**Background**
A garden brand that sells online wants a wire-free robotic lawn mower for private lawns. Its customers set the machine up alone. Most returns come from boundary wires that were laid badly, from machines stuck on rough ground, and from parcel damage. The mower arrives assembled and works with the brand's existing charging dock. Volume is 30,000 a year.

**Goals**
- Mow 700 m² within 12 hours, recharging included, with no boundary wire and no reference station to install.
- Run 90 minutes on a charge.
- Cut at least 180 mm wide.
- Cut at any height from 25 to 55 mm, in steps of 10 mm or finer, set by hand and only when the mower is stopped.
- On one side, leave no more than 30 mm uncut beside a wall.
- Cross rises of 20 mm at the lowest cut without scalping them.
- Climb slopes of 30%.
- Let the owner change blades with one hand tool.

**Constraints**
- At most 700 x 430 x 280 mm and 10 kg.
- Electronics protected to IP45; the mower is hosed down and stays out all season.
- Safety to IEC 60335-2-107. Cutting stops within 2 s when the stop control is pressed or the mower is lifted. Fingers must not reach the blades from the front.
- It must notice by touch any obstacle that it failed to see.
- The dock meets the nose with two sprung contacts, 115 mm apart about the centreline and 145 to 160 mm above the ground. It supplies 21 V at 2 A.
- The packed mower survives a drop of 0.6 m.
- The maker assembles in house and has plastics, rubber, sheet metal, machining, casting, wire and electronics suppliers, as is usual for powered garden tools.

**Design reasoning**

**What the lawn asks of the machine**

I aim for 9 kg, or 88 N. A 30% slope pulls back with 88 x 0.287 = 25 N. Rolling drag on grass, taken as a tenth of the load, adds 8.5 N, so the wheels must push 34 N. For shocks I take three times the weight on one wheel, 265 N.

At 0.45 m/s a 200 mm cut covers 324 m²/h. If overlap and turns cost 30%, 227 m²/h remain, and 700 m² takes 3.1 h of mowing. With two recharges between runs the job must fit into 12 hours.

**Which wheels drive**

Driving all four wheels would grip best. Two more gearmotors of 685 g each bring 9 kg to 10.4 kg, over the limit, so two wheels drive and steer by their difference in speed, and two casters carry the other end.

The driven pair goes in front. To climb a 20 mm step, a 90 mm caster must be pushed with 1.5 times its load, a 200 mm wheel with 0.75 times. The large wheels should meet the step first. The price is grip uphill, where weight moves to the tail. The battery therefore lies low, ahead of the drive axle.

Each wheel needs 34 N x 0.1 m / 2 = 1.7 N m. The gearmotor gives 2.5 N m rated and 5 N m peak, through 71:1. Its hexagonal shaft floats in the axle's socket, so wheel loads go into two 6001 bearings. The load acts 17 mm outside the outer bearing's middle. At 265 N the 12 mm axle sees 4.5 N m, or 27 MPa.

**Cutting wide, and close to a wall**

Three hardened 0.61 mm blades swing on a nylon disc and sweep a 200 mm circle. They fold back when they strike something, which a rigid bar can't do. At 2,500 rpm each pulls on its pivot with about 15 N (2.6 g at 82 mm).

The side could be reached by shifting this disc outward. That needs a longer wheelbase to clear wheel and caster, and it puts tips running at 26 m/s within 30 mm of the outside. I keep the disc in the middle and add a 76 mm edge cutter on the right, 135 mm off the centreline. Its tips run at 16 m/s inside a screwed-on cage. The two swaths overlap by about 3 mm and the tips pass 4 to 5 mm apart.

In front the guard is a comb with 8 mm gaps, which let grass in and stop a finger that comes straight from the front. It reaches 8 mm under the blades and 5 mm under their screws, and its sloping teeth are the deck's skids.

**A deck that floats at every height**

At a 20 mm cut the skids are 12 mm above the lawn. A fixed deck would land on a 20 mm rise and lift the drive wheels. So the deck floats upward by 15 mm. On a single 85 mm arm this would tilt the disc by 10 degrees, 35 mm across its width. Two parallel links keep it level.

The links hang from a carrier on two 8 mm rods. A helical acetal cam sets its height: 300 degrees of knob for 20 to 60 mm, with a click each 5 mm. The ramp climbs at 0.29 on average, steeper than friction near 0.2 can hold, so it is level at each click. It leaves a click at 0.57, where lifting takes about 15 N x 26 mm x (0.57 + 0.2) = 0.3 N m.

A soft EPDM bellows closes the floor round the motor. Two springs carry 4.7 N of the deck. I estimate that 7.9 N of weight remains and that the bellows pulls up with 5 N at the lowest cut. This has to be tested, above all in the cold.

**One dry box inside an open shell**

Sealing the outer shell would mean sealing hatch, stop button, camera pod and contacts. Instead a tub and lid form a dry box, and the shell only sheds water. A 4.5 mm sponge cord is squeezed to 3 mm under 14 screws, and a membrane vent lets the box breathe. Motor shafts pass lip seals; cables pass grommets and one sealed socket.

The vision computer gives off 6 W. It faces down onto a gap pad and a finned sink under the floor. The pad costs 6 W x 0.00435 / (5 x 0.04 x 0.036) = 3.6 K.

**Finding the way, and stopping**

Satellite positioning with corrections over 4G needs no station on the lawn, but it can't see a toy. A stereo camera can. Antenna and radios sit high, under plastic.

What the camera misses in front of the nose meets the bumper, if it is taller than about 70 mm. Its two springs give 9.6 N at rest and 12.5 N after 2.4 mm, where it trips. Level slots let it swing on a corner hit.

The stop button has a magnet toward each end, read through the lid. Pressing it also frees the sprung hatch over keypad and height knob, so opening it this way triggers the stop before a hand reaches the knob. But the hatch can also be pulled off its magnets by force, and it is open whenever someone uses the keypad. So a third magnet in it stands 10 mm over a sensor on the keypad board. Shut, it gives about 10 mT; 2.5 mm higher it gives 6 mT, and cutters and drive wheels are blocked in hardware. Shutting the hatch starts the mower only after a press on the start key. When the mower is lifted, springs push the casters 12 mm out. Both together block the cutters in hardware.

**Making 30,000 a year**

This volume pays for moulds. Shell and covers are ASA for sunlight. Bumper and skirt are PP, which bends in a parcel drop. Tub, lid, motor cup and shield are PP-GF30; carrier, links, disc and axle housings are PA6-GF30. Moulding asks for draft, walls of 2 to 4 mm, and slides for cross holes. Blades and contacts are blanked, axles turned, stems and pins headed, gaskets die-cut.

Motors, battery, camera, computer, radios, bearings and seals are bought. The pack holds 18 V x 5 Ah = 90 Wh.

**Cables, assembly and service**

Long leads lie in slotted combs along the tub. The blade motor's lead has a slack loop and passes between the links; the edge motor's lead arches over that motor and follows the deck.

The tub is filled first: casters, bumper, drives, boards, cam, then carrier, links and blade motor as one unit on the rods. Lid, bellows and battery door come next, then shell, pod and skirt. The shield clamps the bellows' inner lip and so closes the box, which can then be tested for leaks. Disc, edge cutter, edge guard and wheels follow, and the blades go on last. The owner changes the three blades with a 3 mm hex key. The same key fits the screws of the edge cutter and its guard, where cross and button heads would ask for two more tools. These are M4 screws with low heads, 7 mm wide, which clear the guard's bars with their 8 mm gaps. The guard's screws go into brass inserts, because they come out at each change. The battery comes out through a door underneath.

**Check against the brief**

- 700 m² in 12 hours: about 9.7 h by calculation, to be tested. The dock also feeds 10.1 W of electronics, or 0.48 A, so each of two charges takes 5 / 1.52 = 3.3 h. A slow end of charge eats into the reserve, and each of the three runs must last 3.1 / 3 = 1.03 h.
- 90 minutes: to be tested. At the 50 W average that I plan on, the pack lasts 90 / 50 = 1.8 h, but the two cutting motors are rated at 85 W together, and thick grass may ask for more than the plan allows. If the average passes 90 / 1.5 = 60 W, the mower needs a larger pack.
- Cutting width: met, 200 mm against 180 mm, without the edge cutter.
- Cutting height: the cam gives 20 to 60 mm in 5 mm steps. Whether the deck sinks fully at the lowest settings, against a cold bellows, is to be tested.
- Setting it only when stopped: the sensor under the hatch blocks cutters and drive wheels while it is open. Whether they stand still before a hand reaches the knob is to be tested.
- Uncut strip: about 20 mm on the right if the mower's side touches the wall; how close it steers is to be tested.
- 20 mm rises: missed in part. The deck can clear 12 + 15 = 27 mm if the bellows stays soft, but on its skids the blades pass only 8 mm over the rise, so the grass there is cut too short. The skids must reach deeper and the cam start at 25 mm; the depth has to be worked out against drag and float.
- 30% slope: torque met, 1.7 of the rated 2.5 N m; grip to be tested. With two thirds of the weight in front and its centre 100 mm up, both estimates, the tyres need a friction of 0.7. Wet grass may not give it; then the tread needs deeper lugs, or more weight must move onto the drive wheels.
- Size: met, 621 x 387 x 247 mm within 700 x 430 x 280 mm. Mass: 9 kg is the aim, to be confirmed by weighing.
- Dock: met, contacts 115 mm apart with edges from 143 to 163 mm high, which span the dock's 145 to 160 mm.
- Blade change with one tool: met, a 3 mm hex key fits the screws of the three blades, the edge guard and the edge cutter.
- No wire or station: met where there is 4G coverage, a correction service and open sky.
- Touch sensing: missed in part. The nose feels obstacles taller than about 70 mm; sides and tail feel nothing. What passes under the bumper must be sensed where it strikes tub, wheels or deck, because a bumper near 20 mm would hit the foot of a 30% slope, (199 - 15) x 0.3 = 55 mm high under the nose. Sides and tail need sensed bumpers; on the right, bumper and steering gap to the wall may together add only 30 - (387 / 2 - 135 - 38) = 9.5 mm. How all these are hung and sensed has to be worked out. A full-speed hit carries 0.9 J and the springs take 0.08 J, so the bumper senses but hardly cushions.
- Fingers from the front: missed underneath the comb, to be tested through it. The comb's gaps are 8 mm, but at the highest cut a hand has 52 mm of room underneath it. Bars must carry its teeth on under the blades, as a piece of their own that is screwed on after the disc, which goes in from below; how far, with grass still entering and the blade screws in reach, has to be worked out.
- 2 s stop: missed when the mower is lifted by its nose, as told below; otherwise to be tested.
- IEC 60335-2-107: missed as long as the blades run on in a lift by the nose; the rest is to be tested.
- IP45 and the drop: to be tested. The packing, which has to take up 88 N x 0.6 m = 53 J, isn't drawn yet.

Known weak spots: lifting by the nose leaves the casters loaded, so only the tilt sensor notices. That sensor must let a 30% slope pass, so the nose needs a lift sensor that blocks the cutters as the casters' do. The drive wheels sit fixed in the tub, so what this sensor should feel has to be worked out. A caster swung forward clears the edge guard by only a few millimetres; the play of caster and deck has to be added up against this gap. Grass can clog the heat sink; how hot the computer then gets must be worked out, and the fins may need a screen.

The model that follows doesn't have what is still missed here: deeper skids with a cam that starts at 25 mm, touch sensing under the bumper and on sides and tail, bars under the blades, and a lift sensor for the nose. It can't be released without them.

design.py (build123d, millimetres) builds the pieces and their assembly, and ends with product, the parts list, where each made piece names the folder of its shop programs. Its other words: bodies: what moves as one, the first standing still; joins: how the copies of a body hold; joints: a tree, each at 0 in the pose drawn; stops: copies that meet at the end of a range; loops: pins that close a linkage; followers: pushed along until they touch; rolls: how it runs on the floor; springs: their two ends; cables: drawn only; order: each copy with the way it comes from, and how far; show: about six seconds of the product at work; along: threaded on before the wire is fixed; yearly: how many are made in a year; spec: the ratings, loads, sizes and flows of such a product; drives: what moves each axis; tools: tool points with their payload. Part 1 of 4:

FILE: design.py
"""Wire-free robotic lawn mower: two driven front wheels, two casters, a floating three-blade deck and a stereo camera.

x runs from the nose to the tail; -y is the mower's left side.
"""

import math
from functools import cache

from build123d import *


# ---- general
WALL, THIN = 3, 2.5  # large and small mouldings
DRAFT, LEAST_DRAFT = math.tan(math.radians(1)), math.tan(math.radians(0.6))
SEAM, CLIP_GROOVE = 0.4, 0.8
PRESS, ROD_PRESS, SLEEVE_PRESS, PIN_PRESS, GLUE_PLAY, INSERT_BITE = 0.2, 0.08, 0.06, 0.02, 0.1, 0.2  # of metal in moulded holes, on the diameter

# ---- wheels and arches
AXLE_X, AXLE_Z, WHEEL_FACE, ARCH_R, ARCH_Y = 6, 100, 188, 108, 172

# ---- shell: its feature lines, from the middle of the nose round the right side to the middle of the tail
RIM_Z, REAR_RIM_Z = 101, 106
SHELL_LINES = [
    # rim x, y     side crease        fender crease      valley             bonnet crease      panel seam x, y
    ((-184, 0), (-182, 0, 114), (-179, 0, 127), (-162, 0, 141), (-148, 0, 151), (-116, 0)),
    ((-181, 45), (-179, 44, 114), (-176, 42, 128), (-160, 38, 141), (-146, 35, 151), (-115, 26)),
    ((-171, 88), (-169, 87, 114), (-166, 80, 130), (-153, 72, 141), (-140, 66, 151), (-112, 50)),
    ((-156, 128), (-154, 125, 115), (-152, 106, 137), (-140, 96, 144), (-129, 88, 153), (-102, 69)),
    ((-137, 161), (-135, 158, 117), (-137, 123, 150), (-122, 106, 154), (-113, 97, 163), (-88, 81)),
    ((-113, 183), (-114, 180, 126), (-119, 137, 165), (-101, 110, 165), (-95, 101, 173), (-71, 86)),
    ((-84, 188), (-97, 186, 151), (-97, 150, 181), (-77, 114, 175), (-73, 104, 183), (-51, 89)),
    ((-56, 188), (-70, 186, 186), (-68, 161, 198), (-50, 118, 185), (-48, 107, 192), (-28, 91)),
    ((-26, 188), (-34, 186, 207), (-34, 165, 211), (-20, 122, 195), (-19, 110, 201), (-3, 93)),
    ((8, 188), (6, 186, 214), (5, 163, 216), (14, 126, 204), (14, 113, 210), (25, 95)),
    ((45, 188), (48, 186, 206), (45, 159, 213), (50, 130, 211), (50, 116, 218), (57, 97)),
    ((84, 188), (88, 182, 187), (90, 155, 205), (90, 132, 214), (91, 117, 224), (95, 98)),
    ((124, 186), (130, 170, 181), (134, 153, 199), (135, 132, 216), (136, 117, 228), (138, 98)),
    ((172, 180), (182, 161, 185), (184, 147, 201), (185, 130, 218), (186, 115, 231), (187, 96)),
    ((234, 172), (242, 151, 188), (241, 139, 202), (240, 125, 217), (240, 112, 230), (240, 94)),
    ((294, 164), (298, 141, 190), (295, 131, 203), (292, 120, 214), (290, 108, 226), (287, 90)),
    ((342, 156), (339, 129, 193), (335, 121, 203), (331, 112, 212), (327, 103, 221), (322, 84)),
    ((379, 130), (368, 108, 199), (363, 103, 205), (358, 98, 211), (353, 92, 216), (347, 72)),
    ((402, 91), (388, 79, 202), (384, 76, 207), (380, 73, 212), (375, 69, 217), (362, 50)),
    ((415, 46), (401, 41, 203), (398, 40, 208), (394, 38, 213), (389, 37, 218), (371, 25)),
    ((419, 0), (405, 0, 203), (402, 0, 208), (398, 0, 213), (393, 0, 218), (374, 0)),
]
SILL_FLARE = [0] * 12 + [1.5, 2.5, 3, 3, 3, 2, 1.5, 1.5, 1.5]
TAIL_SWELL = [0] * 17 + [3.5, 3, 2.5, 2.5]  # a ledge round the tail
FENDER_CROWN = [0, 0, 0, 0.5, 1.5, 2.5, 2.5, 2, 1.5, 1, 0.5] + [0] * 10
VALLEY_CROWN = [0.3, 0.3, 0.2, 0, -0.8, -1.5, -2, -2.5, -2.5, -2, -1.2, -0.5] + [0] * 9
BONNET_CROWN = [0.7, 0.7, 0.7, 0.6, 0.5] + [0.3] * 16
PANEL_RISE = [7, 7, 6.5, 6, 6, 6, 6, 6, 6, 5.5, 5, 4, 3, 2, 1.5, 1.5, 1.5, 1.5, 1.5, 1.5, 1.5]
NOSE_LIP = [3, 3, 3, 2.5] + [0] * 17  # more wall behind the mouth
LEDGE_DROP, LEDGE_WIDTH = 12, 10  # rebate under the top panel
MOUTH_TOP = [(-184.5, 0), (-181.5, 45), (-171.5, 88), (-154, 132)]
MOUTH_LOW = [(-179, 0), (-177.5, 35), (-171.5, 70), (-161, 103)]

# ---- top panel: a surface of two radii
ROOF_X, ROOF_Z, ROOF_R, ROOF_CROSS_R = 200, 247, 765, 455

RECESS = [(36, 62, 23), (190, 64, 900), (252, 60, 14), (265, 0, 180)]
RECESS_Z, STOP_WELL_Z, STOP_WELL_X, TROUGH_Z, TROUGH_X = 227, 212, 78, 218, 243.4  # floors under the hatch
PANEL_SCREWS = [(-20, 82.5), (110, 89.5), (240, 85.5), (350, 50)]
PANEL_RESTS = [(124, 50), (305, 40)]  # on the lid: they set the keys' gap and the gasket's squeeze

# ---- hatch and stop button
HATCH = [(74, 27, 1), (66, 36, 1), (66, 61.3, 2), (190, 63.2, 900), (247, 59.6, 12), (259.5, 0, 180)]
HINGE_X, HINGE_Z, CRADLE_Y, HINGE_WALL_Y, HINGE_D, HINGE_PIN_L, HATCH_OPEN = 237.5, 236, 57.5, 60.7, 4, 26, 80
HATCH_FEET, HINGE_RIB_Y, FINGERS = [(86, 46)], 38.4, [(50.8, 11.4), (54.8, 9.2)]  # a finger's y and its root behind the hinge
HATCH_SIGNAL = (137, 0, RECESS_Z + 1.5)  # a magnet in the hatch, read through the panel by a Hall sensor on the keypad board
CATCHES, CATCH_Z, STRIKER = [(71.5, 46)], 220, (8, 1)  # the hatch's magnets hold on steel discs in the stop button, which lets it go when pressed
HATCH_SPRING = dict(wire=1, mean=6, pitch=1.02, turns=8, legs=(20, 7), preload=100)  # the slopes of its legs and its preload in degrees
HATCH_SPRING_Y = -HINGE_RIB_Y - 1.9
DRAINS = [(249, 25)]
STOP = [(37, 61, 22), (65, 61, 2), (65, 35.5, 2), (73, 26.5, 2)]
STOP_SKIRT_Z, STOP_TRAVEL, STOP_POSTS, STOP_MAGNETS = 217, 5, [(53, 50)], [(53, 28)]  # pressed at an end, the nearer magnet still sinks 3.6
STOP_SPRING = dict(wire=0.6, outer=10, active_coils=5, free_length=22, fitted_length=12)
STOP_MAGNET_Z = 204

# ---- camera pod
POD = [(-112, 0, 330), (-106, 64, 26), (-38, 66.5, 6), (-34, 53, 3), (-12, 52, 11)]
POD_Z, POD_RIM_Z, POD_LEAN, BROW_Z, CAP_Z = 174, 223.5, math.tan(math.radians(9)), 220, 232.5
VISOR = [(-125, 182), (-80, 191), (-55, 201), (-73, 224.5), (-125, 224.5)]
APERTURE, APERTURE_X = (47, 194, 217), -95
LENS_Y, LENS_Z, LENS_X, LENS_D = 30, 203, -93, 14
BADGE = (-63, -21, 44, 10)  # antenna cover: front, rear, half width, corner
SHOULDERS, SHOULDER_H, BADGE_GROOVE = (-88, -45.5, 56), 1.5, 0.8  # the cap rises round the cover: front, rear, half width
POD_SCREWS, CAP_SCREWS, CAMERA_SCREWS = [(-80, 48), (-32, 33)], [(-50, 32)], [(-68, 22)]
CAMERA_Z, CAP_SEAT_Z, POD_CABLE, POD_DRAIN = 190, 210.5, (-48, 0), (-90, 0)

# ---- charging contacts and rain sensor
CONTACT_Y, CONTACT_X, CONTACT_FOOT_Z, CONTACT_SCREW = 57.5, (-169, -126), 131, (-147, 12.5)
PLINTH_LINE = ((-172, 134.5), (-123, 166.5))
FIN = [(-164, 133), (-163.5, 151.5), (-152.5, 160.5), (-145, 160), (-134, 159.5), (-133, 150)]
CONTACT_T, TAB_HOLE = 0.76, (-149.15, 126.3)  # 0.79 thick when plated
CONTACT = [(-165, 143, 1), (-165, 153, 1), (-153.5, 163, 1), (-146, 162.5, 1), (-146, 122, 1), (-152.3, 122, 1), (-152.3, 143, 1)]  # ends in a tab 6.3 x 0.8, IEC 61210
RAIN, RAIN_Z, RAIN_FOOT_Z, RAIN_PITCH, RAIN_SCREW_X = (212, 104), 235, 217, 14, 233
RAIN_PIN_L = 24  # they stand out under the holder for their sockets

# ---- bumper and rear skirt
BUMPER = [(-193, 42, 260), (-169, 134, 150), (-130, 185, 14), (-60, 194, 0)]
BUMPER_END, BUMPER_TOP_Z, BUMPER_TILT, BUMPER_LOW_Z, BUMPER_MID_Z = -109, 88, 5.5, 60.5, 71
BUMPER_TEETH, BUMPER_DEPTH, BUMPER_CHIN = [12, 36, 60], 27, 11
GUIDE_Y, GUIDE_Z, GUIDE_D, GUIDE_X, GUIDE_L, LUG_L, BUMPER_TRAVEL = 113, 81, 8, -150, 40, 16, 6
GUIDE_SLOT = 9.4  # the guides lie in level slots, so that a hit on a corner swings the bumper 2.3 degrees
STUB_X, STUB_Y, PLUG_HEAD = -121.1 - BUMPER_TRAVEL, 40, 4.5  # the magnets' plugs stop against the tub
BUMPER_SPRING = dict(wire=0.9, outer=12, active_coils=7, free_length=32, fitted_length=GUIDE_L - LUG_L)
SKIRT = [(112, 185, 1), (132, 192, 10), (357, 192, 85), (426.5, 50, 180)]
SKIRT_LOW_Z, SKIRT_EDGE_Z, SKIRT_TOP_Z = 42, 100, 104
SKIRT_SCREWS, SKIRT_POSTS, ARM_ENDS = [(137, 88), (258, 96), (366, 38)], [(137, 118)], (81, 72)
SKIRT_RIBS = [((130.5, 80), (130.5, 194)), ((143.5, 80), (143.5, 194)), ((251.5, 71), (250, 194)), ((264, 71), (276, 194))]
GUSSET = [(70, 102), (70, 99), (98, 99), (195, 66), (195, 102)]  # y and z of the ribs under the side arms

# ---- chassis tub and lid
TUB = [(-122, 100, 32), (240, 100, 30), (280, 120, 30), (343, 120, 30), (384, 50, 25)]
TUB_RIM_Z, TUB_LOW_Z, TUB_FLOOR_Z, TUB_STEP_X, EAR_Z = 140, 58, 110, 39, 136
LID_Z, LID_DECK_Z, LID_STEP_Z, LID_TOP_Z = 143, 160, 198, 212
LID_DECK = [(-108, 94, 26), (242, 94, 30), (282, 114, 26), (339, 114, 26), (378, 48, 20)]
LID_STEP, LID_DOME = (28, 120, 64, 12), (88, 336, 69, 22)
LIFT_DOME, LIFT_DOME_Z = (286, 338, 74, 110, 14), 169
LID_SCREWS = [(-131, 24), (-80, 109), (52, 109), (150, 109), (228, 109), (315, 129), (393, 24)]
SHELL_POSTS = [(-56, 116, 164), (95, 116, 204), (262, 128, 195)]
BAY, BAY_Z, BAY_WINDOW, PACK_SOCKET = (-97, -26, 49.5, 3), 104, (-95, -74, 20, 3), (-85, 108)
BATTERY, GASKET_GAP = (69, 95, 41), 1.35
DOOR_END_SCREWS, DOOR_SIDE_SCREWS = [(-88, 61), (-35, 61)], [(BAY[0] - 11.5, 0), (BAY[1] + 11.5, 0)]
CHARGE_GROMMETS, RAIN_GROMMET, VENT = [(-85, -72), (-85, 72)], (215, 81), (236, -80)
EDGE_SOCKET, SOCKET_D, PLUG_TURN, PLUG_REACH, PLUG_DROP = (260, 58), 16, 115, 24, 24  # the edge motor plugs in under the floor
COMB_X, COMB_Y, COMB_Z, COMB_SLOT = (120, 190), (64, 70.5, 77, 83.5), 144, 4.3  # combs that carry the long cables past the deck
TRAY, CABLE_SLOT = (94, 186, 43, 6), (98, 105, 11)

# ---- boards and modules
BOARD_T = 1.6
MAIN_BOARD, MAIN_BOARD_Z, MAIN_SCREWS, MAIN_NOTCH = (-106, 50, 84, 8), 126, [(-99, 77), (-30, 77), (-52, 30), (44, 77), (44, 30)], (-79, 8)
MOTOR_SOCKETS = {"left drive": (-72, -76), "right drive": (-60, 76), "blade": (0, -76), "edge": (12, 76)}
SOCKETS = {
    "battery": (-65, 0), "thermistor": (-66, 17), "charge": (-74, -31), "left bump": (-96, -24), "right bump": (-96, 24), "rain": (32, 32),
    "left stop": (44, -14), "right stop": (44, 14), "keypad": (20, -18), "left lift": (32, -32), "right lift": (32, 17), "computer": (20, 30),
}
KEY_BOARD, KEY_BOARD_Z, KEY_SCREWS = (106, 181, 37, 3), 216.5, [(111, 32), (175, 32)]
KEYS, DISPLAY = [(124, -21), (124, -7), (124, 7), (124, 21)], (144, 166, 27)
KEY_WINDOW, FOIL_T = (118, 130, 28), 0.2  # the foil spans it, and bends down on a key
HALL_BOARD, HALL_PITCH, HALL_SENSOR_X, HALL_SOCKET_X = (14, 36), 28, -4, 2.5
BUMP_HALL = (-109.5, 84.5)  # the sensors lie flat, so they stand off the magnets' axis
COMPUTER, COMPUTER_Z, COMPUTER_SCREWS = (272, 362, 33), 116, [(277, 28), (357, 28)]
CHIP, CHIP_H, HEAT_PAD_T = (40, 36), 3, 5  # the processor faces down, and cools through a window in the floor
SINK, SINK_BASE, SINK_FINS, SINK_COMB, SINK_SCREWS = (68, 86, 24), 4, 7, 60, (52, 76)
SINK_X, SINK_Z = (COMPUTER[0] + COMPUTER[1]) / 2, TUB_FLOOR_Z - GASKET_GAP
PLANE_X, PLANE, PLANE_T, PLANE_Z, PLANE_PITCH = 294, 62, 0.61, 196, 50
MODULE, MODULE_Y, MODULE_PITCH = (52, 24), 47, 44

# ---- drive unit and wheel, by the distance from the mower's middle
SEAT_S, FLANGE, FLANGE_T, FLANGE_PITCH, GEARBOX_D, GEARBOX_L, MOTOR_L = 110, 56, 4, 42, 42, 44, 46
GEAR_RATIO, MOTOR_SHAFT_D, MOTOR_SHAFT_HEX, MOTOR_SHAFT_END = 71, 10, 8, 128
AXLE_D, AXLE_START, COUPLING_D, COUPLING_BORE = 12, 118, 17, 8.2
HEX_FLATS, HEX_DEPTH = MOTOR_SHAFT_HEX + 0.04, 11  # the shaft's hexagon slides in it, with 1 mm to spare both ways
COUPLING_DEPTH, CLIP_D, CLIP_W, RELIEF = 13, 11.5, 1.1, (6.4, 2)
BEARING_S, CLIP_S, SEAL_S, HOUSING_END, HUB_S, HUB_END, AXLE_END, AXLE_FLATS = (133, 144), 152.05, 154, 161.5, 162.5, 173, 185, 8.5
AXLE_SHOULDER = HUB_END - 0.15  # the nut nips the hub, and then tightens on steel
WHEEL_IN, WHEEL_MID, WHEEL_OUT, WHEEL_WEB_S = 146, 165, 186, 178
RIM_R, TYRE_R, LUGS = 89.5, 92, 15
RING_R, RING_S, CATCH_S, HOOKS, HOOK_W = (85, 88.2), 184, WHEEL_WEB_S - THIN - 0.1, 5, 10
SPOKES, SPOKE_START = 5, 66
POCKET_TOP = [(81, 0), (82, 15), (81, 30), (55, 55), (23, 38), (23, -18)]
POCKET_LOW = [(76, 5), (76.5, 15), (76, 26), (52, 30), (30, 28), (30, -2)]
POCKET_DEPTH, CAP_R = 8, 14

# ---- cutting deck, by the height over the blades
DECK_X, CUT, CUT_LOW, CUT_HIGH, FLOAT, CUT_STEP = 153, 45, 20, 60, 15, 5
LINK_L, LINK_Y, LINK_T, LINK_H, LINK_RIBS, PIVOTS, PIN_D = 85, 41.3, 4, 12, (13.5, 36.5), (100, 124), 5
PIVOT_X, PIN_GRIP, FLOAT_ANGLE = DECK_X - LINK_L, 2 * (LINK_Y + LINK_T) + 0.4, math.degrees(math.asin(FLOAT / LINK_L))
FRAME_Y, FRAME_LOW, FRAME_WEB, FRAME_TOP, BRIDGE_X, BRIDGE_TOP, NUB_Z = 51.5, 95, 110, 130, 43, 122, 106
ROD, ROD_D, ROD_PLAY, ROD_L, ROD_Z, SLEEVE = (223, 49), 8, 0.4, 107.5, 101, (102, 148)  # the rods are greased, and the lid keeps them in their sockets
CUP_R, CUP_Z, CUP_TOP, MOTOR_Z = 37.5, 24, 131, 38
BLADE_MOTOR, EDGE_MOTOR_L, MOTOR_PCD, MOTOR_SLEEVE_D, SHIELD_PCD = (57, 52), 38, 40, 6, 44
SHIELD_R, SHIELD_Z, EDGE, EDGE_R, EDGE_T, EDGE_PCD = 106, 20, (47, 135), 38, 1.21, 25  # the two swaths overlap by 3 mm
RIM_H, GUARD_LOW, SKID_R = 5, -8, 111  # the guards reach 5 mm under the blade screws and 4 mm under the edge cutter's screw, and the deck rides on them
COMB_PITCH, TOOTH_T, SHIELD_TEETH, GUARD_BARS, BAR_H = 11, 3, 18, 6, 4  # grass passes the 8 mm gaps, a finger doesn't
GUARD_PCD, GUARD_EARS, GUARD_WALL = 95, (35, 166.6, 310), 17  # the edge guard's wall is a half ring about this angle
DISC_R, DISC_Z, HUB_Z, HUB_TOP, HUB_R, HUB_PCD, HUB_PILOT = 84, 1, 11, 23, 20, 29, 16
HUB_FLANGE, HUB_BOSS, SPINDLE_D, KEY = 5, 18, 8, 2
DISC_INSERT, INSERT_HEAD, BUMPER_INSERT = (4, 5.6, 8.2), (7.1, 0.8), (6, 8, 12.7)  # heat-set inserts: thread, hole and length
BLADE, BLADE_R, BLADE_EYE, BLADE_BEVEL, BLADES = (35, 18, 0.61), 74, 9.5, 20, 3
BLADE_HEAD, BLADE_SOCKET, BLADE_SCREW_BLANK, EDGE_BEVEL = 3, (3, 2.2), 3.55, 30
HOLE_R, CLAMP_R, BELLOWS_T, LIP_T = 45, 70, 1, 1.5  # the bellows is soft (45 Shore A), so that the deck sinks by its own weight
BEAD = (1.6, 1.9)  # width and free height of the bellows' two sealing beads
DECK_SPRINGS = [(39, 31)]
DECK_SPRING = dict(wire=0.6, outer=10, active_coils=12, free_length=33, fitted_length=CUP_TOP - FRAME_WEB - 2 * WALL)  # the deck keeps more weight than the stretched bellows lifts
CAM_X, CAM_Z, CAM_R, CAM_STEP, DETENT_R, STOP_PIN_R, BALL_D = 223, 121, 28, 37.5, 22, 13.6, 6
CAM_DISC_R, KEEPER = 31, (CAM_X + 35.5, 0)  # a washer on this screw keeps the cam down on its detent
CLICKS, CLICK_D, STOP_PIN_D, LANDING_DEPTH = (CUT_HIGH - CUT_LOW) // CUT_STEP + 1, 4.6, 6, 0.6
KNOB_RANGE = ((CUT - CUT_HIGH) / CUT_STEP * CAM_STEP, (CUT - CUT_LOW) / CUT_STEP * CAM_STEP)
STOP_PIN_ANGLE = 180 - sum(KNOB_RANGE) / 2  # the pin never passes the detent
BALL_Z = CAM_Z - math.sqrt(BALL_D**2 - CLICK_D**2) / 2
DETENT_SPRING = dict(wire=0.8, outer=5.5, active_coils=8, free_length=14.2, fitted_length=12.8)
DETENT_Z = 104
COLLAR_Z, JOURNAL_D, KNOB_D, KNOB_Z, KNOB_TOP, STEM_TOP = 218, 12, 32, 223, 240, 233

# ---- casters
CASTER_X, CASTER_Y, CASTER_D, CASTER_W, TRAIL, CASTER_DROP = 312, 100, 90, 32, 22, 12
STEM_D, STEM_PLAY, STEM_COLLAR, STEM_LOW, STEM_END, CROWN_Z, CASTER_BEARINGS = 8, 0.08, 10, 91, 157, 103, (TUB_FLOOR_Z, 131)  # the stem is greased
STEM_GROOVE, STEM_CLIP = CASTER_BEARINGS[1] + 7 + CASTER_DROP, (7, 1)  # groove for an E-clip, DIN 6799
CASTER_PIN_D, FORK_Y, FORK_LEG = 6, 17.5, 4
TUBE_TOP, TUBE_MOUTH, TUBE_LIP_Z = 141, 23, CROWN_Z + 1.5
CASTER_SPRING = dict(wire=0.7, outer=11.8, active_coils=4, free_length=23, fitted_length=CASTER_BEARINGS[0] - CROWN_Z)  # drives the stem out, upside down too
CASTER_GRIP = 2 * (FORK_Y + FORK_LEG) + 0.3

# ---- screws for plastics: diameter, length, pilot hole
SMALL, MEDIUM, LARGE = (2.9, 9.5, 2.3), (3.5, 13, 2.8), (4.2, 16, 3.3)


# ---------------------------------------------------------------- shapes that many pieces use
def both(half):
    """A closed outline from its right half, given from nose to tail."""
    return [(x, -y, r) for x, y, r in half] + [(x, y, r) for x, y, r in reversed(half) if y]


def oblong(x0, x1, y0, y1, r=0):
    return [(x0, y0, r), (x1, y0, r), (x1, y1, r), (x0, y1, r)]


def polar(r, degrees, centre=(0, 0)):
    return centre[0] + r * math.cos(math.radians(degrees)), centre[1] + r * math.sin(math.radians(degrees))


def mirrored(points):
    return [(p[0], side * p[1], *p[2:]) for p in points for side in (-1, 1)]


def outline(corners, grow=0, z=0):
    """A polygon of corners (x, y, radius) at height z, grown all round."""
    points = [Vector(c[0], c[1], z) for c in corners]
    count = len(points)
    hand = math.copysign(1, sum(points[k - 1].cross(points[k]).Z for k in range(count)))
    rounds = []
    for k, corner in enumerate(corners):
        a, b = (points[k] - points[k - 1]).normalized(), (points[(k + 1) % count] - points[k]).normalized()
        turn = math.atan2(a.cross(b).Z, a.dot(b))
        tip = points[k] + Vector(a.Y + b.Y, -a.X - b.X) * (hand * grow / (1 + a.dot(b)))
        radius = max(corner[2] + grow * math.copysign(1, turn * hand), 0.3) if corner[2:] and corner[2] else 0
        leg = radius * math.tan(abs(turn) / 2)
        rounds.append((tip - a * leg, a, tip + b * leg, radius))
    edges = []
    for k, (start, way, end, radius) in enumerate(rounds):
        if radius:
            edges.append(Edge.make_tangent_arc(start, way, end))
        edges.append(Edge.make_line(end, rounds[(k + 1) % count][0]))
    return Wire(edges)


def prism(corners, *levels):
    """An outline drawn through levels (z, grown by): draft, chamfers and steps."""
    return Solid.make_loft([outline(corners, grow, z) for z, grow in levels], ruled=True)


def tapered(corners, z0, z1, grow=0, draft=DRAFT):
    """An outline that has its size at z0 and narrows toward z1."""
    return prism(corners, (z0, grow), (z1, grow - abs(z1 - z0) * draft))


def slab(corners, z0, z1, grow=0):
    return Solid.extrude(Face(outline(corners, grow, z0)), (0, 0, z1 - z0))


def across(corners, y0, y1, grow=0):
    """A side view (x, z, radius), drawn from y0 to y1."""
    return Plane.XZ * slab(corners, -y1, -y0, grow)


def turned(profile, at=(0, 0)):
    """A profile (radius, z[, corner radius]) turned about an upright axis."""
    return Pos(at[0], at[1]) * Solid.revolve(Plane.XZ * Face(outline(profile)), 360, Axis.Z)


def peg(at, d, z0, z1, draft=DRAFT):
    """A round that has diameter d at z0 and narrows toward z1."""
    end = d / 2 - abs(z1 - z0) * draft
    return turned([(0, z0), (d / 2, z0), (end, z1), (0, z1)], at)


def bore(at, d, z0, z1):
    return peg(at, d, z0, z1, 0)


def rib(a, b, z0, z1, root=2):
    """A rib from a to b that stands on z0 and thins toward z1."""
    length, angle = math.dist(a, b), math.degrees(math.atan2(b[1] - a[1], b[0] - a[0]))
    return Pos(*a) * Rot(Z=angle) * tapered(oblong(0, length, -root / 2, root / 2), z0, z1, draft=LEAST_DRAFT)


# ---------------------------------------------------------------- the skin
def roof_z(x, y):
    radius = ROOF_R - ROOF_CROSS_R + math.sqrt(ROOF_CROSS_R**2 - y**2)
    return ROOF_Z - ROOF_R + math.sqrt(radius**2 - (x - ROOF_X) ** 2)


@cache
def roof(depth=0):
    """All that lies more than depth under the top panel's face."""
    top, half, low = ROOF_R - depth, 115, ROOF_R - 130
    edge = ROOF_R - ROOF_CROSS_R + math.sqrt((ROOF_CROSS_R - depth) ** 2 - half**2)
    arc = Edge.make_three_point_arc((0, -half, edge), (0, 0, top), (0, half, edge))
    section = Face(Wire([arc, *Wire.make_polygon([(0, half, edge), (0, half, low), (0, -half, low), (0, -half, edge)], close=False).edges()]))
    return Pos(ROOF_X, 0, ROOF_Z - ROOF_R) * Solid.revolve(Rot(Y=-30) * section, 48, Axis.Y)


def along(line, k):
    """The direction of a feature line at its station k."""
    return (line[k + 1] - line[k - 1]).normalized() if 0 < k < len(line) - 1 else Vector(0, -1 if k else 1, 0)


def inset(line, by, z=None):
    """A feature line moved inward in plan; z(station, point) gives its new height."""
    moved = [p + along(line, k).cross(Vector(0, 0, 1)).normalized() * by for k, p in enumerate(line)]
    return [Vector(p.X, p.Y, z(k, p)) for k, p in enumerate(moved)] if z else moved


def crowned(low, high, crowns):
    """The line halfway between two others, standing out by the crown at each station."""
    middle = [(a + b) / 2 for a, b in zip(low, high)]
    return [p - along(middle, k).cross(high[k] - low[k]).normalized() * crowns[k] for k, p in enumerate(middle)]


def sunk(lines, depth):
    """Feature lines moved into the body by depth, mitred at the creases."""
    moved = []
    for j, line in enumerate(lines):
        moved.append([])
        for k, p in enumerate(line):
            ways = [lines[i + 1][k] - lines[i][k] for i in (max(j - 1, 0), min(j, len(lines) - 2))]
            a, b = (along(line, k).cross(way).normalized() for way in ways)
            moved[-1].append(p + (a + b) * (depth / (1 + a.dot(b))))
    return moved


def spline(line):
    return Edge.make_spline(line, [Vector(0, line[1].Y, 0), Vector(0, -line[-2].Y, 0)], parameters=list(range(len(line))), scale=False)


def lofted(lines, smooth=()):
    """A symmetric solid through feature lines, of which the first and last are level. It creases at each line but the smooth ones."""
    edges, creases = [spline(line) for line in lines], [j for j in range(len(lines)) if j not in smooth]
    faces = [Shell.make_loft([Wire([e]) for e in edges[a : b + 1]], ruled=b - a == 1).face() for a, b in zip(creases, creases[1:])]
    caps = [Face(Wire([e, e.mirror(Plane.XZ)])) for e in (edges[0], edges[-1])]
    return Solid(Shell(faces + [f.mirror(Plane.XZ) for f in faces] + caps))


@cache
def seam_line():
    return [Vector(*row[5], roof_z(*row[5]) - rise) for row, rise in zip(SHELL_LINES, PANEL_RISE)]


@cache
def skin(depth=0):
    """All that lies more than depth under the shell's face; the opening for the top panel is carried upward."""
    rim = [Vector(*row[0], RIM_Z) for row in SHELL_LINES]
    side, fender, valley, bonnet = ([Vector(row[j]) for row in SHELL_LINES] for j in (1, 2, 3, 4))
    seam = seam_line()
    sill, flare = ([a + (b - a) * part - along(rim, k).cross(Vector(0, 0, 1)) * (out * SILL_FLARE[k]) for k, (a, b) in enumerate(zip(rim, side))] for part, out in ((0.24, 1), (0.4, -0.7)))
    swell, ledge = ([a + (b - a) * part - along(rim, k).cross(Vector(0, 0, 1)) * (out * TAIL_SWELL[k]) for k, (a, b) in enumerate(zip(flare, side))] for part, out in ((0.53, 1), (0.67, 0)))
    rebate = [inset(seam, by, lambda k, p: roof_z(p.X, p.Y) - LEDGE_DROP) for by in (0.3, LEDGE_WIDTH - depth)]
    lines = [rim, sill, flare, swell, ledge, side, crowned(side, fender, FENDER_CROWN), fender, crowned(fender, valley, VALLEY_CROWN), valley, bonnet, crowned(bonnet, seam, BONNET_CROWN), seam, *rebate]
    lines = sunk(lines, depth)
    for j, part in enumerate((1, 0.87, 0.78, 0.6, 0.56, 0.45, 0.2)):
        lines[j] = [p + along(rim, k).cross(Vector(0, 0, 1)) * (NOSE_LIP[k] * part * depth / WALL) for k, p in enumerate(lines[j])]
    lines[0] = [a + (b - a) * ((RIM_Z - 3 - depth - a.Z) / (b.Z - a.Z)) for a, b in zip(lines[0], lines[1])]
    return lofted([*lines, inset(lines[-1], 3, lambda k, p: ROOF_Z + 10 + depth)], smooth=(6, 8, 11))


@cache
def panel_skin(depth=0):
    """All that lies more than depth under the top panel's face and its chamfered rim."""
    seam = seam_line()
    edge, base = inset(seam, 2 * SEAM + depth, lambda k, p: p.Z - 0.4 * depth), 150 - depth
    foot = [p - along(edge, k).cross(Vector(0, 0, 1)) * ((p.Z - base) * DRAFT) - Vector(0, 0, p.Z - base) for k, p in enumerate(edge)]
    lines = [foot, edge, inset(edge, 9, lambda k, p: p.Z + 13)]
    return (lofted([*lines, inset(lines[-1], 1, lambda k, p: ROOF_Z + 15)]) & roof(depth)).solid()


def mouth():
    """The scoop in the nose, over the bumper."""
    wires = []
    for z, half, end in ((RIM_Z - 2, MOUTH_LOW, (-136, 168)), (RIM_Z + 20, MOUTH_TOP, (-160, 175))):
        curve = [(x, -y, z) for x, y in half[:0:-1]] + [(x, y, z) for x, y in half]
        rest = [curve[-1], (*end, z), (-220, end[1], z), (-220, -end[1], z), (end[0], -end[1], z), curve[0]]
        wires.append(Wire([Edge.make_spline(curve), *Wire.make_polygon(rest, close=False).edges()]))
    return Solid.make_loft(wires, ruled=True)


def under_rim(rise=0):
    """All that lies under the shell's lower edge and its wheel arches."""
    with BuildPart() as room:
        add(across([(-260, 40), (500, 40), (500, REAR_RIM_Z + rise), (AXLE_X, REAR_RIM_Z + rise), (AXLE_X, RIM_Z + rise), (-260, RIM_Z + rise)], -260, 260))
        for side in (-1, 1):
            with BuildSketch(Plane.XZ.offset(side * ARCH_Y)):
                with Locations((AXLE_X, AXLE_Z)):
                    Circle(ARCH_R + rise)
            extrude(amount=side * 88)
    return room.part


# ---------------------------------------------------------------- bosses
def boss(at, screw, face, root):
    """A screw boss from its face to its root."""
    return peg(at, 2 * screw[0] + 0.4, face, root, -LEAST_DRAFT)


def pilot(at, screw, face, end):
    """The hole in which a screw cuts its thread, with a lead-in."""
    r, way = screw[2] / 2 + 0.05, math.copysign(1, end - face)
    return turned([(0, face - way), (r + 0.4, face - way), (r + 0.4, face), (r, face + 0.4 * way), (r - abs(end - face) * LEAST_DRAFT, end), (0, end)], at)


def hollow_post(at, low, seat, screw, d=12):
    """A tall post that is cored from below, with a boss on top whose face is seat: (solids, holes)."""
    neck = seat - screw[1] - 3.5
    return [peg(at, d, neck + THIN, low + 1, -DRAFT), boss(at, screw, seat, neck)], [peg(at, d - 4.5, neck, low - 1, -DRAFT), pilot(at, screw, seat, neck + 3.5)]


def clearance(at, screw, z0, z1):
    return bore(at, screw[0] + 0.3, z0, z1)


def rounded(x0, x1, half, r):
    return oblong(x0, x1, -half, half, r)


def hall_screws(x, y):
    return [(x, y + side * HALL_PITCH / 2) for side in (-1, 1)]


# ---------------------------------------------------------------- shell and what it carries
def plinth_outline():
    return oblong(*CONTACT_X, -5.5, 5.5, 5)


def rain_outline():
    return oblong(-13, 13, -4, 4, 3.5)


def contact_screws():
    return mirrored([(CONTACT_SCREW[0], CONTACT_Y + side * CONTACT_SCREW[1]) for side in (-1, 1)])


def panel_seats():
    """Where the top panel is screwed to the shell's ledge: (place, height of the seat)."""
    return [(at, round(roof_z(*at) - LEDGE_DROP + 1.3, 1)) for at in mirrored(PANEL_SCREWS)]


def shell_windows():
    """Openings for the two contacts and the rain sensor."""
    contacts = [Pos(0, side * CONTACT_Y) * tapered(plinth_outline(), CONTACT_FOOT_Z - 4, 175, 0.3, LEAST_DRAFT) for side in (-1, 1)]
    return [*contacts, Pos(*RAIN) * tapered(rain_outline(), RAIN_FOOT_Z, 245, 0.25, LEAST_DRAFT)]


@cache
def make_shell():
    seats = [(p[:2], LARGE, p[2]) for p in mirrored(SHELL_POSTS)] + [(p, SMALL, CONTACT_FOOT_Z + THIN) for p in contact_screws()] + [((RAIN_SCREW_X, RAIN[1]), SMALL, RAIN_FOOT_Z + THIN)]
    with BuildPart() as bosses:
        add([boss(at, screw, z, z + 30) - pilot(at, screw, z, z + 31) for at, screw, z in seats])
        add(skin(WALL / 2), mode=Mode.INTERSECT)
    with BuildPart() as shell:
        add(skin())
        add(skin(WALL), mode=Mode.SUBTRACT)
        add([under_rim(), mouth(), *shell_windows()], mode=Mode.SUBTRACT)
        add([bosses.part, *(bore(at, 9, z - 3.8, z) for at, z in panel_seats())])
        add([turned([(0, z - 8), (3.2, z - 8), (3.1, z - WALL), (1.6, z - WALL), (1.6, z + 1), (0, z + 1)], at) for at, z in panel_seats()], mode=Mode.SUBTRACT)
    return shell.part


def pod_body(grow=0, low=POD_Z, high=POD_RIM_Z):
    return prism(both(POD), (low, grow - (POD_RIM_Z - low) * POD_LEAN), (high, grow + (high - POD_RIM_Z) * POD_LEAN))


def hinge_rib(root=None):
    """Side view of a rib under the hatch, from the hinge. With a root it ends in a finger, which stops the hatch."""
    rear = [(12.6, -8.4, 1), (13.2, -6.2), (root, 5), (root, 11)] if root else [(5, -5.5, 3), (5.5, 11)]
    return [(-105, 11), (-105, 4), (-3, -5.5), *rear]


def finger_stop():
    """Where the fingers' tips are when the hatch is open."""
    tip = outline(hinge_rib(FINGERS[0][1])).edges().filter_by(GeomType.CIRCLE)[0]
    return HINGE_X + tip.rotate(Axis.Z, -HATCH_OPEN).bounding_box().min.X


def recess(grow=0):
    """The room under the hatch and the stop button: keypad floor, button well, hinge trough and pockets for the fingers."""
    with BuildPart() as room:
        add(tapered(both(RECESS), ROOF_Z + 3, STOP_WELL_Z - grow, grow + 0.3))
        steps = [(STOP_WELL_X + grow, 200), (280, 200), (280, TROUGH_Z - grow), (TROUGH_X - grow, TROUGH_Z - grow), (TROUGH_X - grow - 0.3, RECESS_Z - grow), (STOP_WELL_X + grow + 1, RECESS_Z - grow)]
        add(across(steps, -80, 80), mode=Mode.SUBTRACT)
        for side in (-1, 1):
            pocket = oblong(finger_stop() - 0.1, TROUGH_X + 2, *sorted((side * (FINGERS[0][0] - 1.6), side * (FINGERS[1][0] + 1.6))))
            add(tapered(pocket, RECESS_Z + 1, TROUGH_Z - grow, grow))
    return room.part


def hinge_bore(d):
    return Pos(HINGE_X, 0, HINGE_Z) * Rot(X=90) * bore((0, 0), d, -70, 70)


def hinge_slots():
    """Slots from below in the recess's walls, whose round ends keep the hinge pins down in their cradles."""
    r = HINGE_D / 2 + 0.1
    shape = [(HINGE_X - r - 0.3, 210), (HINGE_X + r + 0.3, 210), (HINGE_X + r, HINGE_Z + r, r - 0.05), (HINGE_X - r, HINGE_Z + r, r - 0.05)]
    return [across(shape, *sorted((side * HINGE_WALL_Y, side * (HINGE_WALL_Y + 5)))) for side in (-1, 1)]


@cache
def make_top_panel():
    floor = RECESS_Z - THIN
    with BuildPart() as under:
        add([recess(THIN), *(boss(at, SMALL, z, z + 12) - pilot(at, SMALL, z, z + 13) for at, z in panel_seats())])
        add([peg(at, 8, LID_TOP_Z, ROOF_Z, -LEAST_DRAFT) - peg(at, 4.5, LID_TOP_Z - 1, ROOF_Z + 1, LEAST_DRAFT) for at in mirrored(PANEL_RESTS)])
        add(roof(THIN / 2), mode=Mode.INTERSECT)
    with BuildPart() as bevel:
        add(prism(both([(205, 54, 3), (249.5, 54, 9), (260, 0, 175)]), (ROOF_Z - 10, -1), (ROOF_Z + 2, 11)))
        add(slab(rounded(200, 280, 60.5, 0), 230, 260), mode=Mode.INTERSECT)
    with BuildPart() as panel:
        add(panel_skin())
        add(Pos(0, 0, SEAM - LEDGE_DROP) * roof(), mode=Mode.SUBTRACT)
        add(panel_skin(WALL), mode=Mode.SUBTRACT)
        add(under.part)
        add([recess(), pod_body(0.3, 165, 230)], mode=Mode.SUBTRACT)
        add(bevel.part, mode=Mode.SUBTRACT)
        add([slab(rounded(*KEY_WINDOW, 3), floor - 1, RECESS_Z + 1), slab(rounded(*DISPLAY, 1), floor - 1, RECESS_Z + 1), bore((CAM_X, 0), KNOB_D + 2, floor - 1, RECESS_Z + 1)], mode=Mode.SUBTRACT)
        add([bore(at, 5, TROUGH_Z - 4, TROUGH_Z + 1) for at in mirrored(DRAINS)], mode=Mode.SUBTRACT)
        add([bore(at, 6.9, STOP_WELL_Z - 4, STOP_WELL_Z + 1) for at in mirrored(STOP_POSTS)] + [bore(at, 11, STOP_WELL_Z - 4, STOP_WELL_Z + 1) for at in mirrored(STOP_MAGNETS)], mode=Mode.SUBTRACT)
        add([tapered(oblong(HINGE_X - 3.3, HINGE_X + 3.3, *sorted((side * CRADLE_Y, side * (HINGE_WALL_Y + 1)))), RECESS_Z - 1, HINGE_Z) - hinge_bore(HINGE_D + 0.2) for side in (-1, 1)])
        add(hinge_slots(), mode=Mode.SUBTRACT)
        with BuildSketch(Plane.XY.offset(RECESS_Z)):  # ticks of the height scale
            with Locations((CAM_X, 0)):
                with PolarLocations(KNOB_D / 2 + 3, CLICKS, 180 + KNOB_RANGE[0], CLICKS * CAM_STEP):
                    Rectangle(2.6, 1)
        extrude(amount=-0.4, mode=Mode.SUBTRACT)
    return panel.part


def wedge(base, z, top):
    """A pad that rises from a base (front, rear, half width) at z to a sloping top of two rows (x, half width, z)."""
    (x0, h0, z0), (x1, h1, z1) = top
    low = [(base[0], -base[2], z), (base[1], -base[2], z), (base[1], base[2], z), (base[0], base[2], z)]
    return Solid.make_loft([Wire.make_polygon(low), Wire.make_polygon([(x0, -h0, z0), (x1, -h1, z1), (x1, h1, z1), (x0, h0, z0)])], ruled=True)


def hatch_face(depth):
    """All that lies more than depth under the hatch's face and its finger hood."""
    return roof(depth) + wedge((60, 102 - depth, 40 - 1.4 * depth), 231, ((61, 21 - depth / 2, 244 - depth), (83 - depth / 2, 21 - depth / 2, 244 - depth)))


def magnet_post(at, end):
    """A hollow post under the roof, with a pocket for a 6 x 3 magnet in its end."""
    return peg(at, 9, end, ROOF_Z, -DRAFT) - [peg(at, 6.1 + GLUE_PLAY, end - 1, end + 3), peg(at, 5.2, end, ROOF_Z + 1)]


@cache
def make_hatch():
    with BuildPart() as under:
        for side in (-1, 1):
            for y, root in [(HINGE_RIB_Y, None), *FINGERS]:
                add(Pos(HINGE_X, 0, HINGE_Z) * across(hinge_rib(root), -70, 70) & rib((120, side * y), (260, side * y), ROOF_Z - 3, TROUGH_Z, 1.9))
            add(tapered(oblong(HINGE_X - 4.5, HINGE_X + 4.5, *sorted(side * y for y, _ in FINGERS)), ROOF_Z, HINGE_Z - 4.5))  # bears on the pin
            add(rib((100, side * 30), (195, side * 30), ROOF_Z, RECESS_Z + 5, 1.7) - roof(7))
        add([rib((x - 4, y), (x + 4, y), ROOF_Z, RECESS_Z, 1.9) for x, y in mirrored(HATCH_FEET)])
        add([*(magnet_post(at, CATCH_Z) for at in mirrored(CATCHES)), magnet_post(HATCH_SIGNAL[:2], HATCH_SIGNAL[2])])
        add(roof(THIN / 2), mode=Mode.INTERSECT)
    with BuildPart() as hatch:
        add(tapered(both(HATCH), RECESS_Z, ROOF_Z + 2))
        add(hatch_face(0), mode=Mode.INTERSECT)
        add(hatch_face(THIN), mode=Mode.SUBTRACT)
        add(under.part)
        add(hinge_bore(HINGE_D - PIN_PRESS), mode=Mode.SUBTRACT)
    return hatch.part


def hatch_spring_legs():
    """From the coil's axis: where the leg on the floor and the leg under the hatch leave the coil, and their tips."""
    wire, r, (low, high) = HATCH_SPRING["wire"], HATCH_SPRING["mean"] / 2, HATCH_SPRING["legs"]
    length = HATCH_SPRING["pitch"] * (HATCH_SPRING["turns"] + (180 - low - high) / 360)
    reaches = (HINGE_Z - RECESS_Z, roof_z(HINGE_X - 17, HATCH_SPRING_Y - length) - THIN - HINGE_Z)
    legs = []
    for slope, reach, way, z in zip((low, high), reaches, (-1, 1), (0, length)):
        sin, cos = math.sin(math.radians(slope)), math.cos(math.radians(slope))
        root = Vector(r * sin, way * r * cos, z)
        legs.append((root, root + Vector(-cos, way * sin) * ((reach - (r + wire / 2) * cos) / sin)))
    return legs


def make_hatch_spring():
    """A torsion spring on the left hinge pin; it lifts the hatch when the stop button lets it go."""
    wire, mean, legs = HATCH_SPRING["wire"], HATCH_SPRING["mean"], hatch_spring_legs()
    with BuildPart() as spring:
        add(turned(oblong((mean - wire) / 2 - 0.02, (mean + wire) / 2 + 0.02, -wire / 2 - 0.02, legs[1][0].Z + wire / 2 + 0.02)))
        for root, tip in legs:
            with BuildSketch(Plane(root, z_dir=tip - root)):
                Circle(wire / 2)
            extrude(amount=(tip - root).length)
    return spring.part


def stop_body(depth):
    """The stop button with its raised grip, less depth."""
    grip = wedge((34 + depth, 80 - depth, 42 - 1.4 * depth), 224, ((41 + depth / 2, 22 - depth / 2, 236.5 - depth), (70 - depth / 2, 23 - depth / 2, 245 - depth)))
    return tapered(both(STOP), STOP_SKIRT_Z - depth, ROOF_Z, -depth + depth * DRAFT) & (roof(depth - 1) + grip)


@cache
def make_stop_button():
    seat, end = STOP_WELL_Z + STOP_SPRING["fitted_length"], STOP_WELL_Z - THIN
    with BuildPart() as under:
        for at in mirrored(STOP_POSTS):
            add(peg(at, 6.3, end, ROOF_Z, -LEAST_DRAFT))
            add([rib((at[0] - 5.5, at[1]), (at[0] + 5.5, at[1]), ROOF_Z, seat, 1.8), rib((at[0], at[1] - 5.5), (at[0], at[1] + 5.5), ROOF_Z, seat, 1.8)])
            add(pilot(at, SMALL, end, end + 17), mode=Mode.SUBTRACT)
        add([magnet_post(at, STOP_MAGNET_Z) for at in mirrored(STOP_MAGNETS)])
        add(stop_body(1) + slab(rounded(44, 62, 54, 0), 190, STOP_SKIRT_Z + 1), mode=Mode.INTERSECT)
    with BuildPart() as button:
        add(stop_body(0))
        add(stop_body(2), mode=Mode.SUBTRACT)
        add(under.part)
        for x, y in mirrored(CATCHES):  # ears that reach under the hatch
            add(tapered([(STOP[1][0] - 1.5, y - 5.5), (x + 5.5, y - 5.5, 5), (x + 5.5, y + 5.5, 5), (STOP[1][0] - 1.5, y + 5.5)], STOP_SKIRT_Z, CATCH_Z))
            add(bore((x, y), STRIKER[0] + GLUE_PLAY, CATCH_Z - STRIKER[1], CATCH_Z + 1), mode=Mode.SUBTRACT)
    return button.part


@cache
def make_keypad_foil():
    with BuildPart() as foil:
        with BuildSketch():
            RectangleRounded(62, 70, 5)
        extrude(amount=FOIL_T)
    return foil.part


# ---------------------------------------------------------------- camera pod
def visor_window(grow=0):
    return across(VISOR, -80, 80, grow)


@cache
def make_pod():
    floor = POD_Z + THIN
    with BuildPart() as pod:
        add(pod_body())
        add(pod_body(-THIN, floor, POD_RIM_Z + 1), mode=Mode.SUBTRACT)
        add(visor_window(), mode=Mode.SUBTRACT)
        add([boss(at, SMALL, CAMERA_Z, floor - 1) - pilot(at, SMALL, CAMERA_Z, CAMERA_Z - SMALL[1]) for at in mirrored(CAMERA_SCREWS)])
        for at in mirrored(CAP_SCREWS):
            post, cores = hollow_post(at, POD_Z, CAP_SEAT_Z, MEDIUM)
            add(post)
            add(cores, mode=Mode.SUBTRACT)
        add([clearance(at, MEDIUM, POD_Z - 1, floor + 0.1) for at in mirrored(POD_SCREWS)] + [bore(POD_CABLE, 20, POD_Z - 1, floor + 1), bore(POD_DRAIN, 3, POD_Z - 1, floor + 1)], mode=Mode.SUBTRACT)
    return pod.part


def aperture(grow, x):
    """The pocket in front of the lenses, down to x."""
    half, low, high = APERTURE
    return Plane.YZ * prism(oblong(-half, half, low, high, 5), (x, grow - 1), (-120, grow + 1))


@cache
def make_visor():
    with BuildPart() as visor:
        add(pod_body())
        add(pod_body(-THIN, POD_Z - 1, POD_RIM_Z + 1) - aperture(2, APERTURE_X + 2), mode=Mode.SUBTRACT)
        add(visor_window(-0.1), mode=Mode.INTERSECT)
        add(aperture(0, APERTURE_X), mode=Mode.SUBTRACT)
        with BuildSketch(Plane.YZ.offset(APERTURE_X - 1)):
            with Locations((-LENS_Y, LENS_Z), (LENS_Y, LENS_Z)):
                Circle(LENS_D / 2 + 0.5)
        extrude(amount=4, mode=Mode.SUBTRACT)
    return visor.part


@cache
def make_visor_sill():
    low = APERTURE[1] - 5.5
    face = [(-47, low, 1.5), (47, low, 1.5), (47, low + 4.5, 1.5), (22, low + 4.5, 1), (18, low + 7.5, 1), (-18, low + 7.5, 1), (-22, low + 4.5, 1), (-47, low + 4.5, 1.5)]
    with BuildPart() as sill:
        add(Plane.YZ * tapered(face, -90, -120))
        add(pod_body(THIN), mode=Mode.INTERSECT)
        add(pod_body(0.05), mode=Mode.SUBTRACT)
    return sill.part


@cache
def make_camera_window():
    half, low, high = APERTURE
    with BuildPart() as window:
        with BuildSketch(Plane.YZ.offset(APERTURE_X)):
            with Locations((0, (low + high) / 2)):
                RectangleRounded(2 * half - 2.6, high - low - 2.6, 4)
        extrude(amount=-1)
    return window.part


def shoulders(depth):
    """The rise of the cap round the antenna cover, less depth."""
    (_, rear, half), top = SHOULDERS, CAP_Z + SHOULDER_H - depth
    rise = wedge(SHOULDERS, CAP_Z - 0.1 - depth, ((BADGE[0] - 3, half - 4, top), (rear - 2, half - 4, top)))
    return rise - tapered(rounded(*BADGE), CAP_Z - 1 - depth, top + 1, BADGE_GROOVE + depth, -3 * DRAFT if not depth else 3 * DRAFT)


@cache
def make_pod_cap():
    z, seat = POD_RIM_Z, CAP_SEAT_Z
    with BuildPart() as cap:
        add(prism(both(POD), (BROW_Z, 2), (z + 2.5, 1.85), (CAP_Z, -7)))
        add(shoulders(0))
        add(prism(both(POD), (BROW_Z - 1, 0.25), (z, 0.15)), mode=Mode.SUBTRACT)
        add(prism(both(POD), (z - 1, -1.3), (z + 1.2, -1.4), (CAP_Z - THIN, -8.2)), mode=Mode.SUBTRACT)
        add(shoulders(THIN) & slab(both(POD), z, CAP_Z, -10), mode=Mode.SUBTRACT)
        for at in mirrored(CAP_SCREWS):
            add(peg(at, 12, CAP_Z - 1, seat))
            add([peg(at, 8.4, CAP_Z - 2.5, seat + THIN), bore(at, 8.4, CAP_Z - 2.5, CAP_Z + 1), clearance(at, MEDIUM, seat - 1, seat + 4)], mode=Mode.SUBTRACT)
        add([rib((-25.5, side * 12), (-17.5, side * 12), CAP_Z - 1, z - 2, 1.6) for side in (-1, 1)])
    return cap.part


@cache
def make_antenna_cover():
    with BuildPart() as cover:
        add(prism(rounded(*BADGE), (CAP_Z, 0), (CAP_Z + 1, 0), (CAP_Z + 2, -1)))
        for at in mirrored(CAP_SCREWS):  # pegs are pressed into the screws' wells; a blade in the groove lifts it off
            add(turned([(2.7, CAP_Z + 0.5), (2.8, CAP_Z - 3), (3.9, CAP_Z - 3), (4.25, CAP_Z - 2.4), (4.25, CAP_Z + 0.5)], at))
    return cover.part


# ---------------------------------------------------------------- charging contacts and rain sensor
@cache
def make_contact():
    with BuildPart() as contact:
        add(across(CONTACT, -CONTACT_T / 2, CONTACT_T / 2))
        with BuildSketch(Plane.XZ):
            with Locations((-155, 151)):  # the plastic keys through this hole
                Circle(2)
            with Locations(TAB_HOLE):  # for the receptacle's detent
                Circle(0.85)
        extrude(amount=2, both=True, mode=Mode.SUBTRACT)
    return contact.part


def plinth(depth):
    (x0, z0), (x1, z1) = PLINTH_LINE
    return tapered(plinth_outline(), CONTACT_FOOT_Z - depth, 175, -depth, LEAST_DRAFT) & across([(x0, 120), (x1, 120), (x1, z1 - 1.2 * depth), (x0, z0 - 1.2 * depth)], -9, 9)


@cache
def make_contact_holder():
    x, y = CONTACT_SCREW
    with BuildPart() as holder:
        add(plinth(0))
        add(slab(rounded(x - 5, x + 5, y + 4.5, 4), CONTACT_FOOT_Z, CONTACT_FOOT_Z + THIN))
        add(plinth(2), mode=Mode.SUBTRACT)
        fin = [(FIN[0][0], 139.5), *FIN[1:5], (FIN[4][0], 157.5)]
        add(across(fin, -4, 4) & tapered(oblong(-170, -125, -2.3, 2.3), 135, 165, draft=LEAST_DRAFT))
        add(make_contact(), mode=Mode.SUBTRACT)
        add([clearance(at, SMALL, CONTACT_FOOT_Z - 1, CONTACT_FOOT_Z + 4) for at in mirrored([CONTACT_SCREW])], mode=Mode.SUBTRACT)
    return holder.part

@cache
def make_rain_holder():
    screw = (RAIN_SCREW_X - RAIN[0], 0)
    with BuildPart() as holder:
        add(tapered(rain_outline(), RAIN_FOOT_Z, RAIN_Z - 1, draft=LEAST_DRAFT))
        add(slab(oblong(8, screw[0] + 4, -3.5, 3.5, 3), RAIN_FOOT_Z, RAIN_FOOT_Z + THIN))
        add(tapered(rain_outline(), RAIN_FOOT_Z - 1, RAIN_Z - 5, -1.8, LEAST_DRAFT), mode=Mode.SUBTRACT)
        add([bore((side * RAIN_PITCH / 2, 0), 3 + GLUE_PLAY, RAIN_Z - 6, RAIN_Z) for side in (-1, 1)] + [clearance(screw, SMALL, RAIN_FOOT_Z - 1, RAIN_FOOT_Z + 4)], mode=Mode.SUBTRACT)
    return holder.part


# ---------------------------------------------------------------- bumper and rear skirt
def bumper_body(depth):
    """The bumper less depth: it rises toward its ends, and its middle is cut back underneath."""
    nose, z = BUMPER[0][0], BUMPER_TOP_Z
    tilt = Pos(nose, 0, z) * Rot(Y=-BUMPER_TILT) * Pos(-nose, 0, -z)
    plan = both([*BUMPER[:-1], (BUMPER[-1][0] + 30, BUMPER[-1][1] + 4, 0)])
    chin = Pos(X=-BUMPER_CHIN) * outline(plan, -3.5 - depth, 40)
    brow = ((z - 0.5 * depth, -depth), (z + 3.2 - depth, -5 - 0.3 * depth), (z + 3.8 - depth, -13))
    with BuildPart() as scoop:
        add(Plane.YZ * prism([(-132, 48), (132, 48), (80, 96), (-80, 96)], (-200, depth + 1), (-140, depth - 1)))
        add(prism(plan, (45, -29 - 1.2 * depth), (100, 8 - 1.2 * depth)), mode=Mode.SUBTRACT)
    with BuildPart() as body:
        add(tilt * Solid.make_loft([chin, *(outline(plan, grow, level) for level, grow in brow)], ruled=True))
        add(scoop.part, mode=Mode.SUBTRACT)
    return body.part


def forward(solid, y, z):
    """A solid drawn along z, laid along x at y and z."""
    return Pos(0, y, z) * (Plane.YZ * solid)


@cache
def make_bumper():
    low, mid, stub_end = BUMPER_LOW_Z, BUMPER_MID_Z, STUB_X - PLUG_HEAD
    _, hole, depth = BUMPER_INSERT
    with BuildPart() as inside:
        for side in (-1, 1):
            add(forward(peg((0, 0), 15, GUIDE_X, -195, -LEAST_DRAFT) - peg((0, 0), hole, GUIDE_X - depth - 0.5, GUIDE_X + 1, -LEAST_DRAFT) - peg((0, 0), hole - 0.6, GUIDE_X - depth, -196), side * GUIDE_Y, GUIDE_Z))
            add(forward(peg((0, 0), 13.6, stub_end, -195, -LEAST_DRAFT) - peg((0, 0), 9, stub_end, -196, LEAST_DRAFT), side * STUB_Y, GUIDE_Z))
        add(bumper_body(THIN / 2), mode=Mode.INTERSECT)
    with BuildPart() as bumper:
        add(bumper_body(0))
        add(bumper_body(THIN), mode=Mode.SUBTRACT)
        add(slab(both(BUMPER), 30, 110, -BUMPER_DEPTH), mode=Mode.SUBTRACT)
        add(slab(oblong(BUMPER_END, 0, -220, 220), 30, 120), mode=Mode.SUBTRACT)
        teeth = [corner for y in [*BUMPER_TEETH[::-1], *(-y for y in BUMPER_TEETH)] for corner in ((y + 1.8, mid), (y + 1.2, mid - 3.5), (y - 1.2, mid - 3.5), (y - 1.8, mid))]
        add(Plane.YZ * prism([(-220, 20), (220, 20), (220, low), (120, low, 10), (86, mid, 10), *teeth, (-86, mid, 10), (-120, low, 10), (-220, low)], (-200, 0.3), (-100, -0.7)), mode=Mode.SUBTRACT)
        add(inside.part)
    return bumper.part


def skirt_opening():
    """The opening in the skirt's top, which leaves six arms that reach under the tub."""
    ((xa, _), (xb, _), (xc, yc)), (ya, yb) = SKIRT_SCREWS, ARM_ENDS
    opening = [(90, 171, 0), (xa - 14, 171, 4), (xa - 9, ya, 4), (xa + 9, ya, 4), (xa + 18, 171, 6), (xb - 20, 162, 6), (xb - 9, yb, 4), (xb + 9, yb, 4), (xb + 20, 157, 6), (352, 146, 40), (399, yc + 16, 5), (xc - 7, yc + 8, 5), (xc - 7, yc - 8, 5), (407, yc - 16, 5)]
    return prism(both(opening), (SKIRT_LOW_Z - 2, 0.6), (SKIRT_TOP_Z + 1, 0))


def skirt_ribs(side):
    """Gussets from the wall to the side arms, and ribs on the arms that bear under the tub's floor."""
    top, inside = SKIRT_TOP_Z, prism(both(SKIRT), (SKIRT_LOW_Z, -0.5), (SKIRT_EDGE_Z - 2, -2), (SKIRT_TOP_Z - 1.5, -14))
    under, over = (Plane.YZ * slab([(side * y, z) for y, z in view], 100, 300) for view in (GUSSET, [(60, top - 1), (60, TUB_FLOOR_Z), (140, TUB_FLOOR_Z), (160, top - 1)]))
    ends = [[(x, side * y) for x, y in line] for line in SKIRT_RIBS]
    return [rib(a, b, top - 1, SKIRT_LOW_Z, 2.4) & under & inside for a, b in ends] + [rib((x, y + 5 * side), b, top - 1, TUB_FLOOR_Z + 1, 2.4) & over for (x, y), b in ends]


@cache
def make_skirt():
    low, edge, top = SKIRT_LOW_Z, SKIRT_EDGE_Z, SKIRT_TOP_Z
    with BuildPart() as skirt:
        add(prism(both(SKIRT), (low, 1.5), (edge - 1, 0), (edge + 0.3, -1.3), (top, -14)))
        add(prism(both(SKIRT), (low - 1, 1.5 - WALL), (edge - 2.6, -WALL), (top - WALL, -14.3)), mode=Mode.SUBTRACT)
        add(skirt_ribs(-1) + skirt_ribs(1))
        add(skirt_opening(), mode=Mode.SUBTRACT)
        add([clearance(at, LARGE, top - 4, top + 1) for at in mirrored(SKIRT_SCREWS + SKIRT_POSTS)], mode=Mode.SUBTRACT)
        add([bore(at, 10, top - 4, top + 1) for at in mirrored(SHELL_POSTS[2:])], mode=Mode.SUBTRACT)  # for the driver, to the shell's rear screws
        for side in (-1, 1):  # guard teeth at the rear corners
            for turn in (22, 34, 46, 58):
                add(Pos(304, side * 107) * Rot(Z=side * (90 - turn)) * tapered(oblong(84.3, 86.2, -3, 3), low + 0.5, low - 4))
    return skirt.part


# ---------------------------------------------------------------- drive wheel
def double_d(d, flats):
    with BuildSketch() as sketch:
        Circle(d / 2)
        Rectangle(flats, d + 1, mode=Mode.INTERSECT)
    return sketch.sketch


def sector(profile, width, r):
    """A length of a turned profile, centred on +x."""
    angle = math.degrees(width / r)
    return Rot(Z=-angle / 2) * Solid.revolve(Plane.XZ * Face(outline(profile)), angle, Axis.Z)


def rim_face():
    """The face that the tyre is moulded on."""
    return [(RIM_R - 0.4, WHEEL_IN + 1), (RIM_R, WHEEL_MID - 2), (RIM_R + 1, WHEEL_MID - 1.5), (RIM_R + 1.05, WHEEL_MID), (RIM_R + 1, WHEEL_MID + 1.5), (RIM_R, WHEEL_MID + 2), (RIM_R - 0.3, RING_S - 1)]
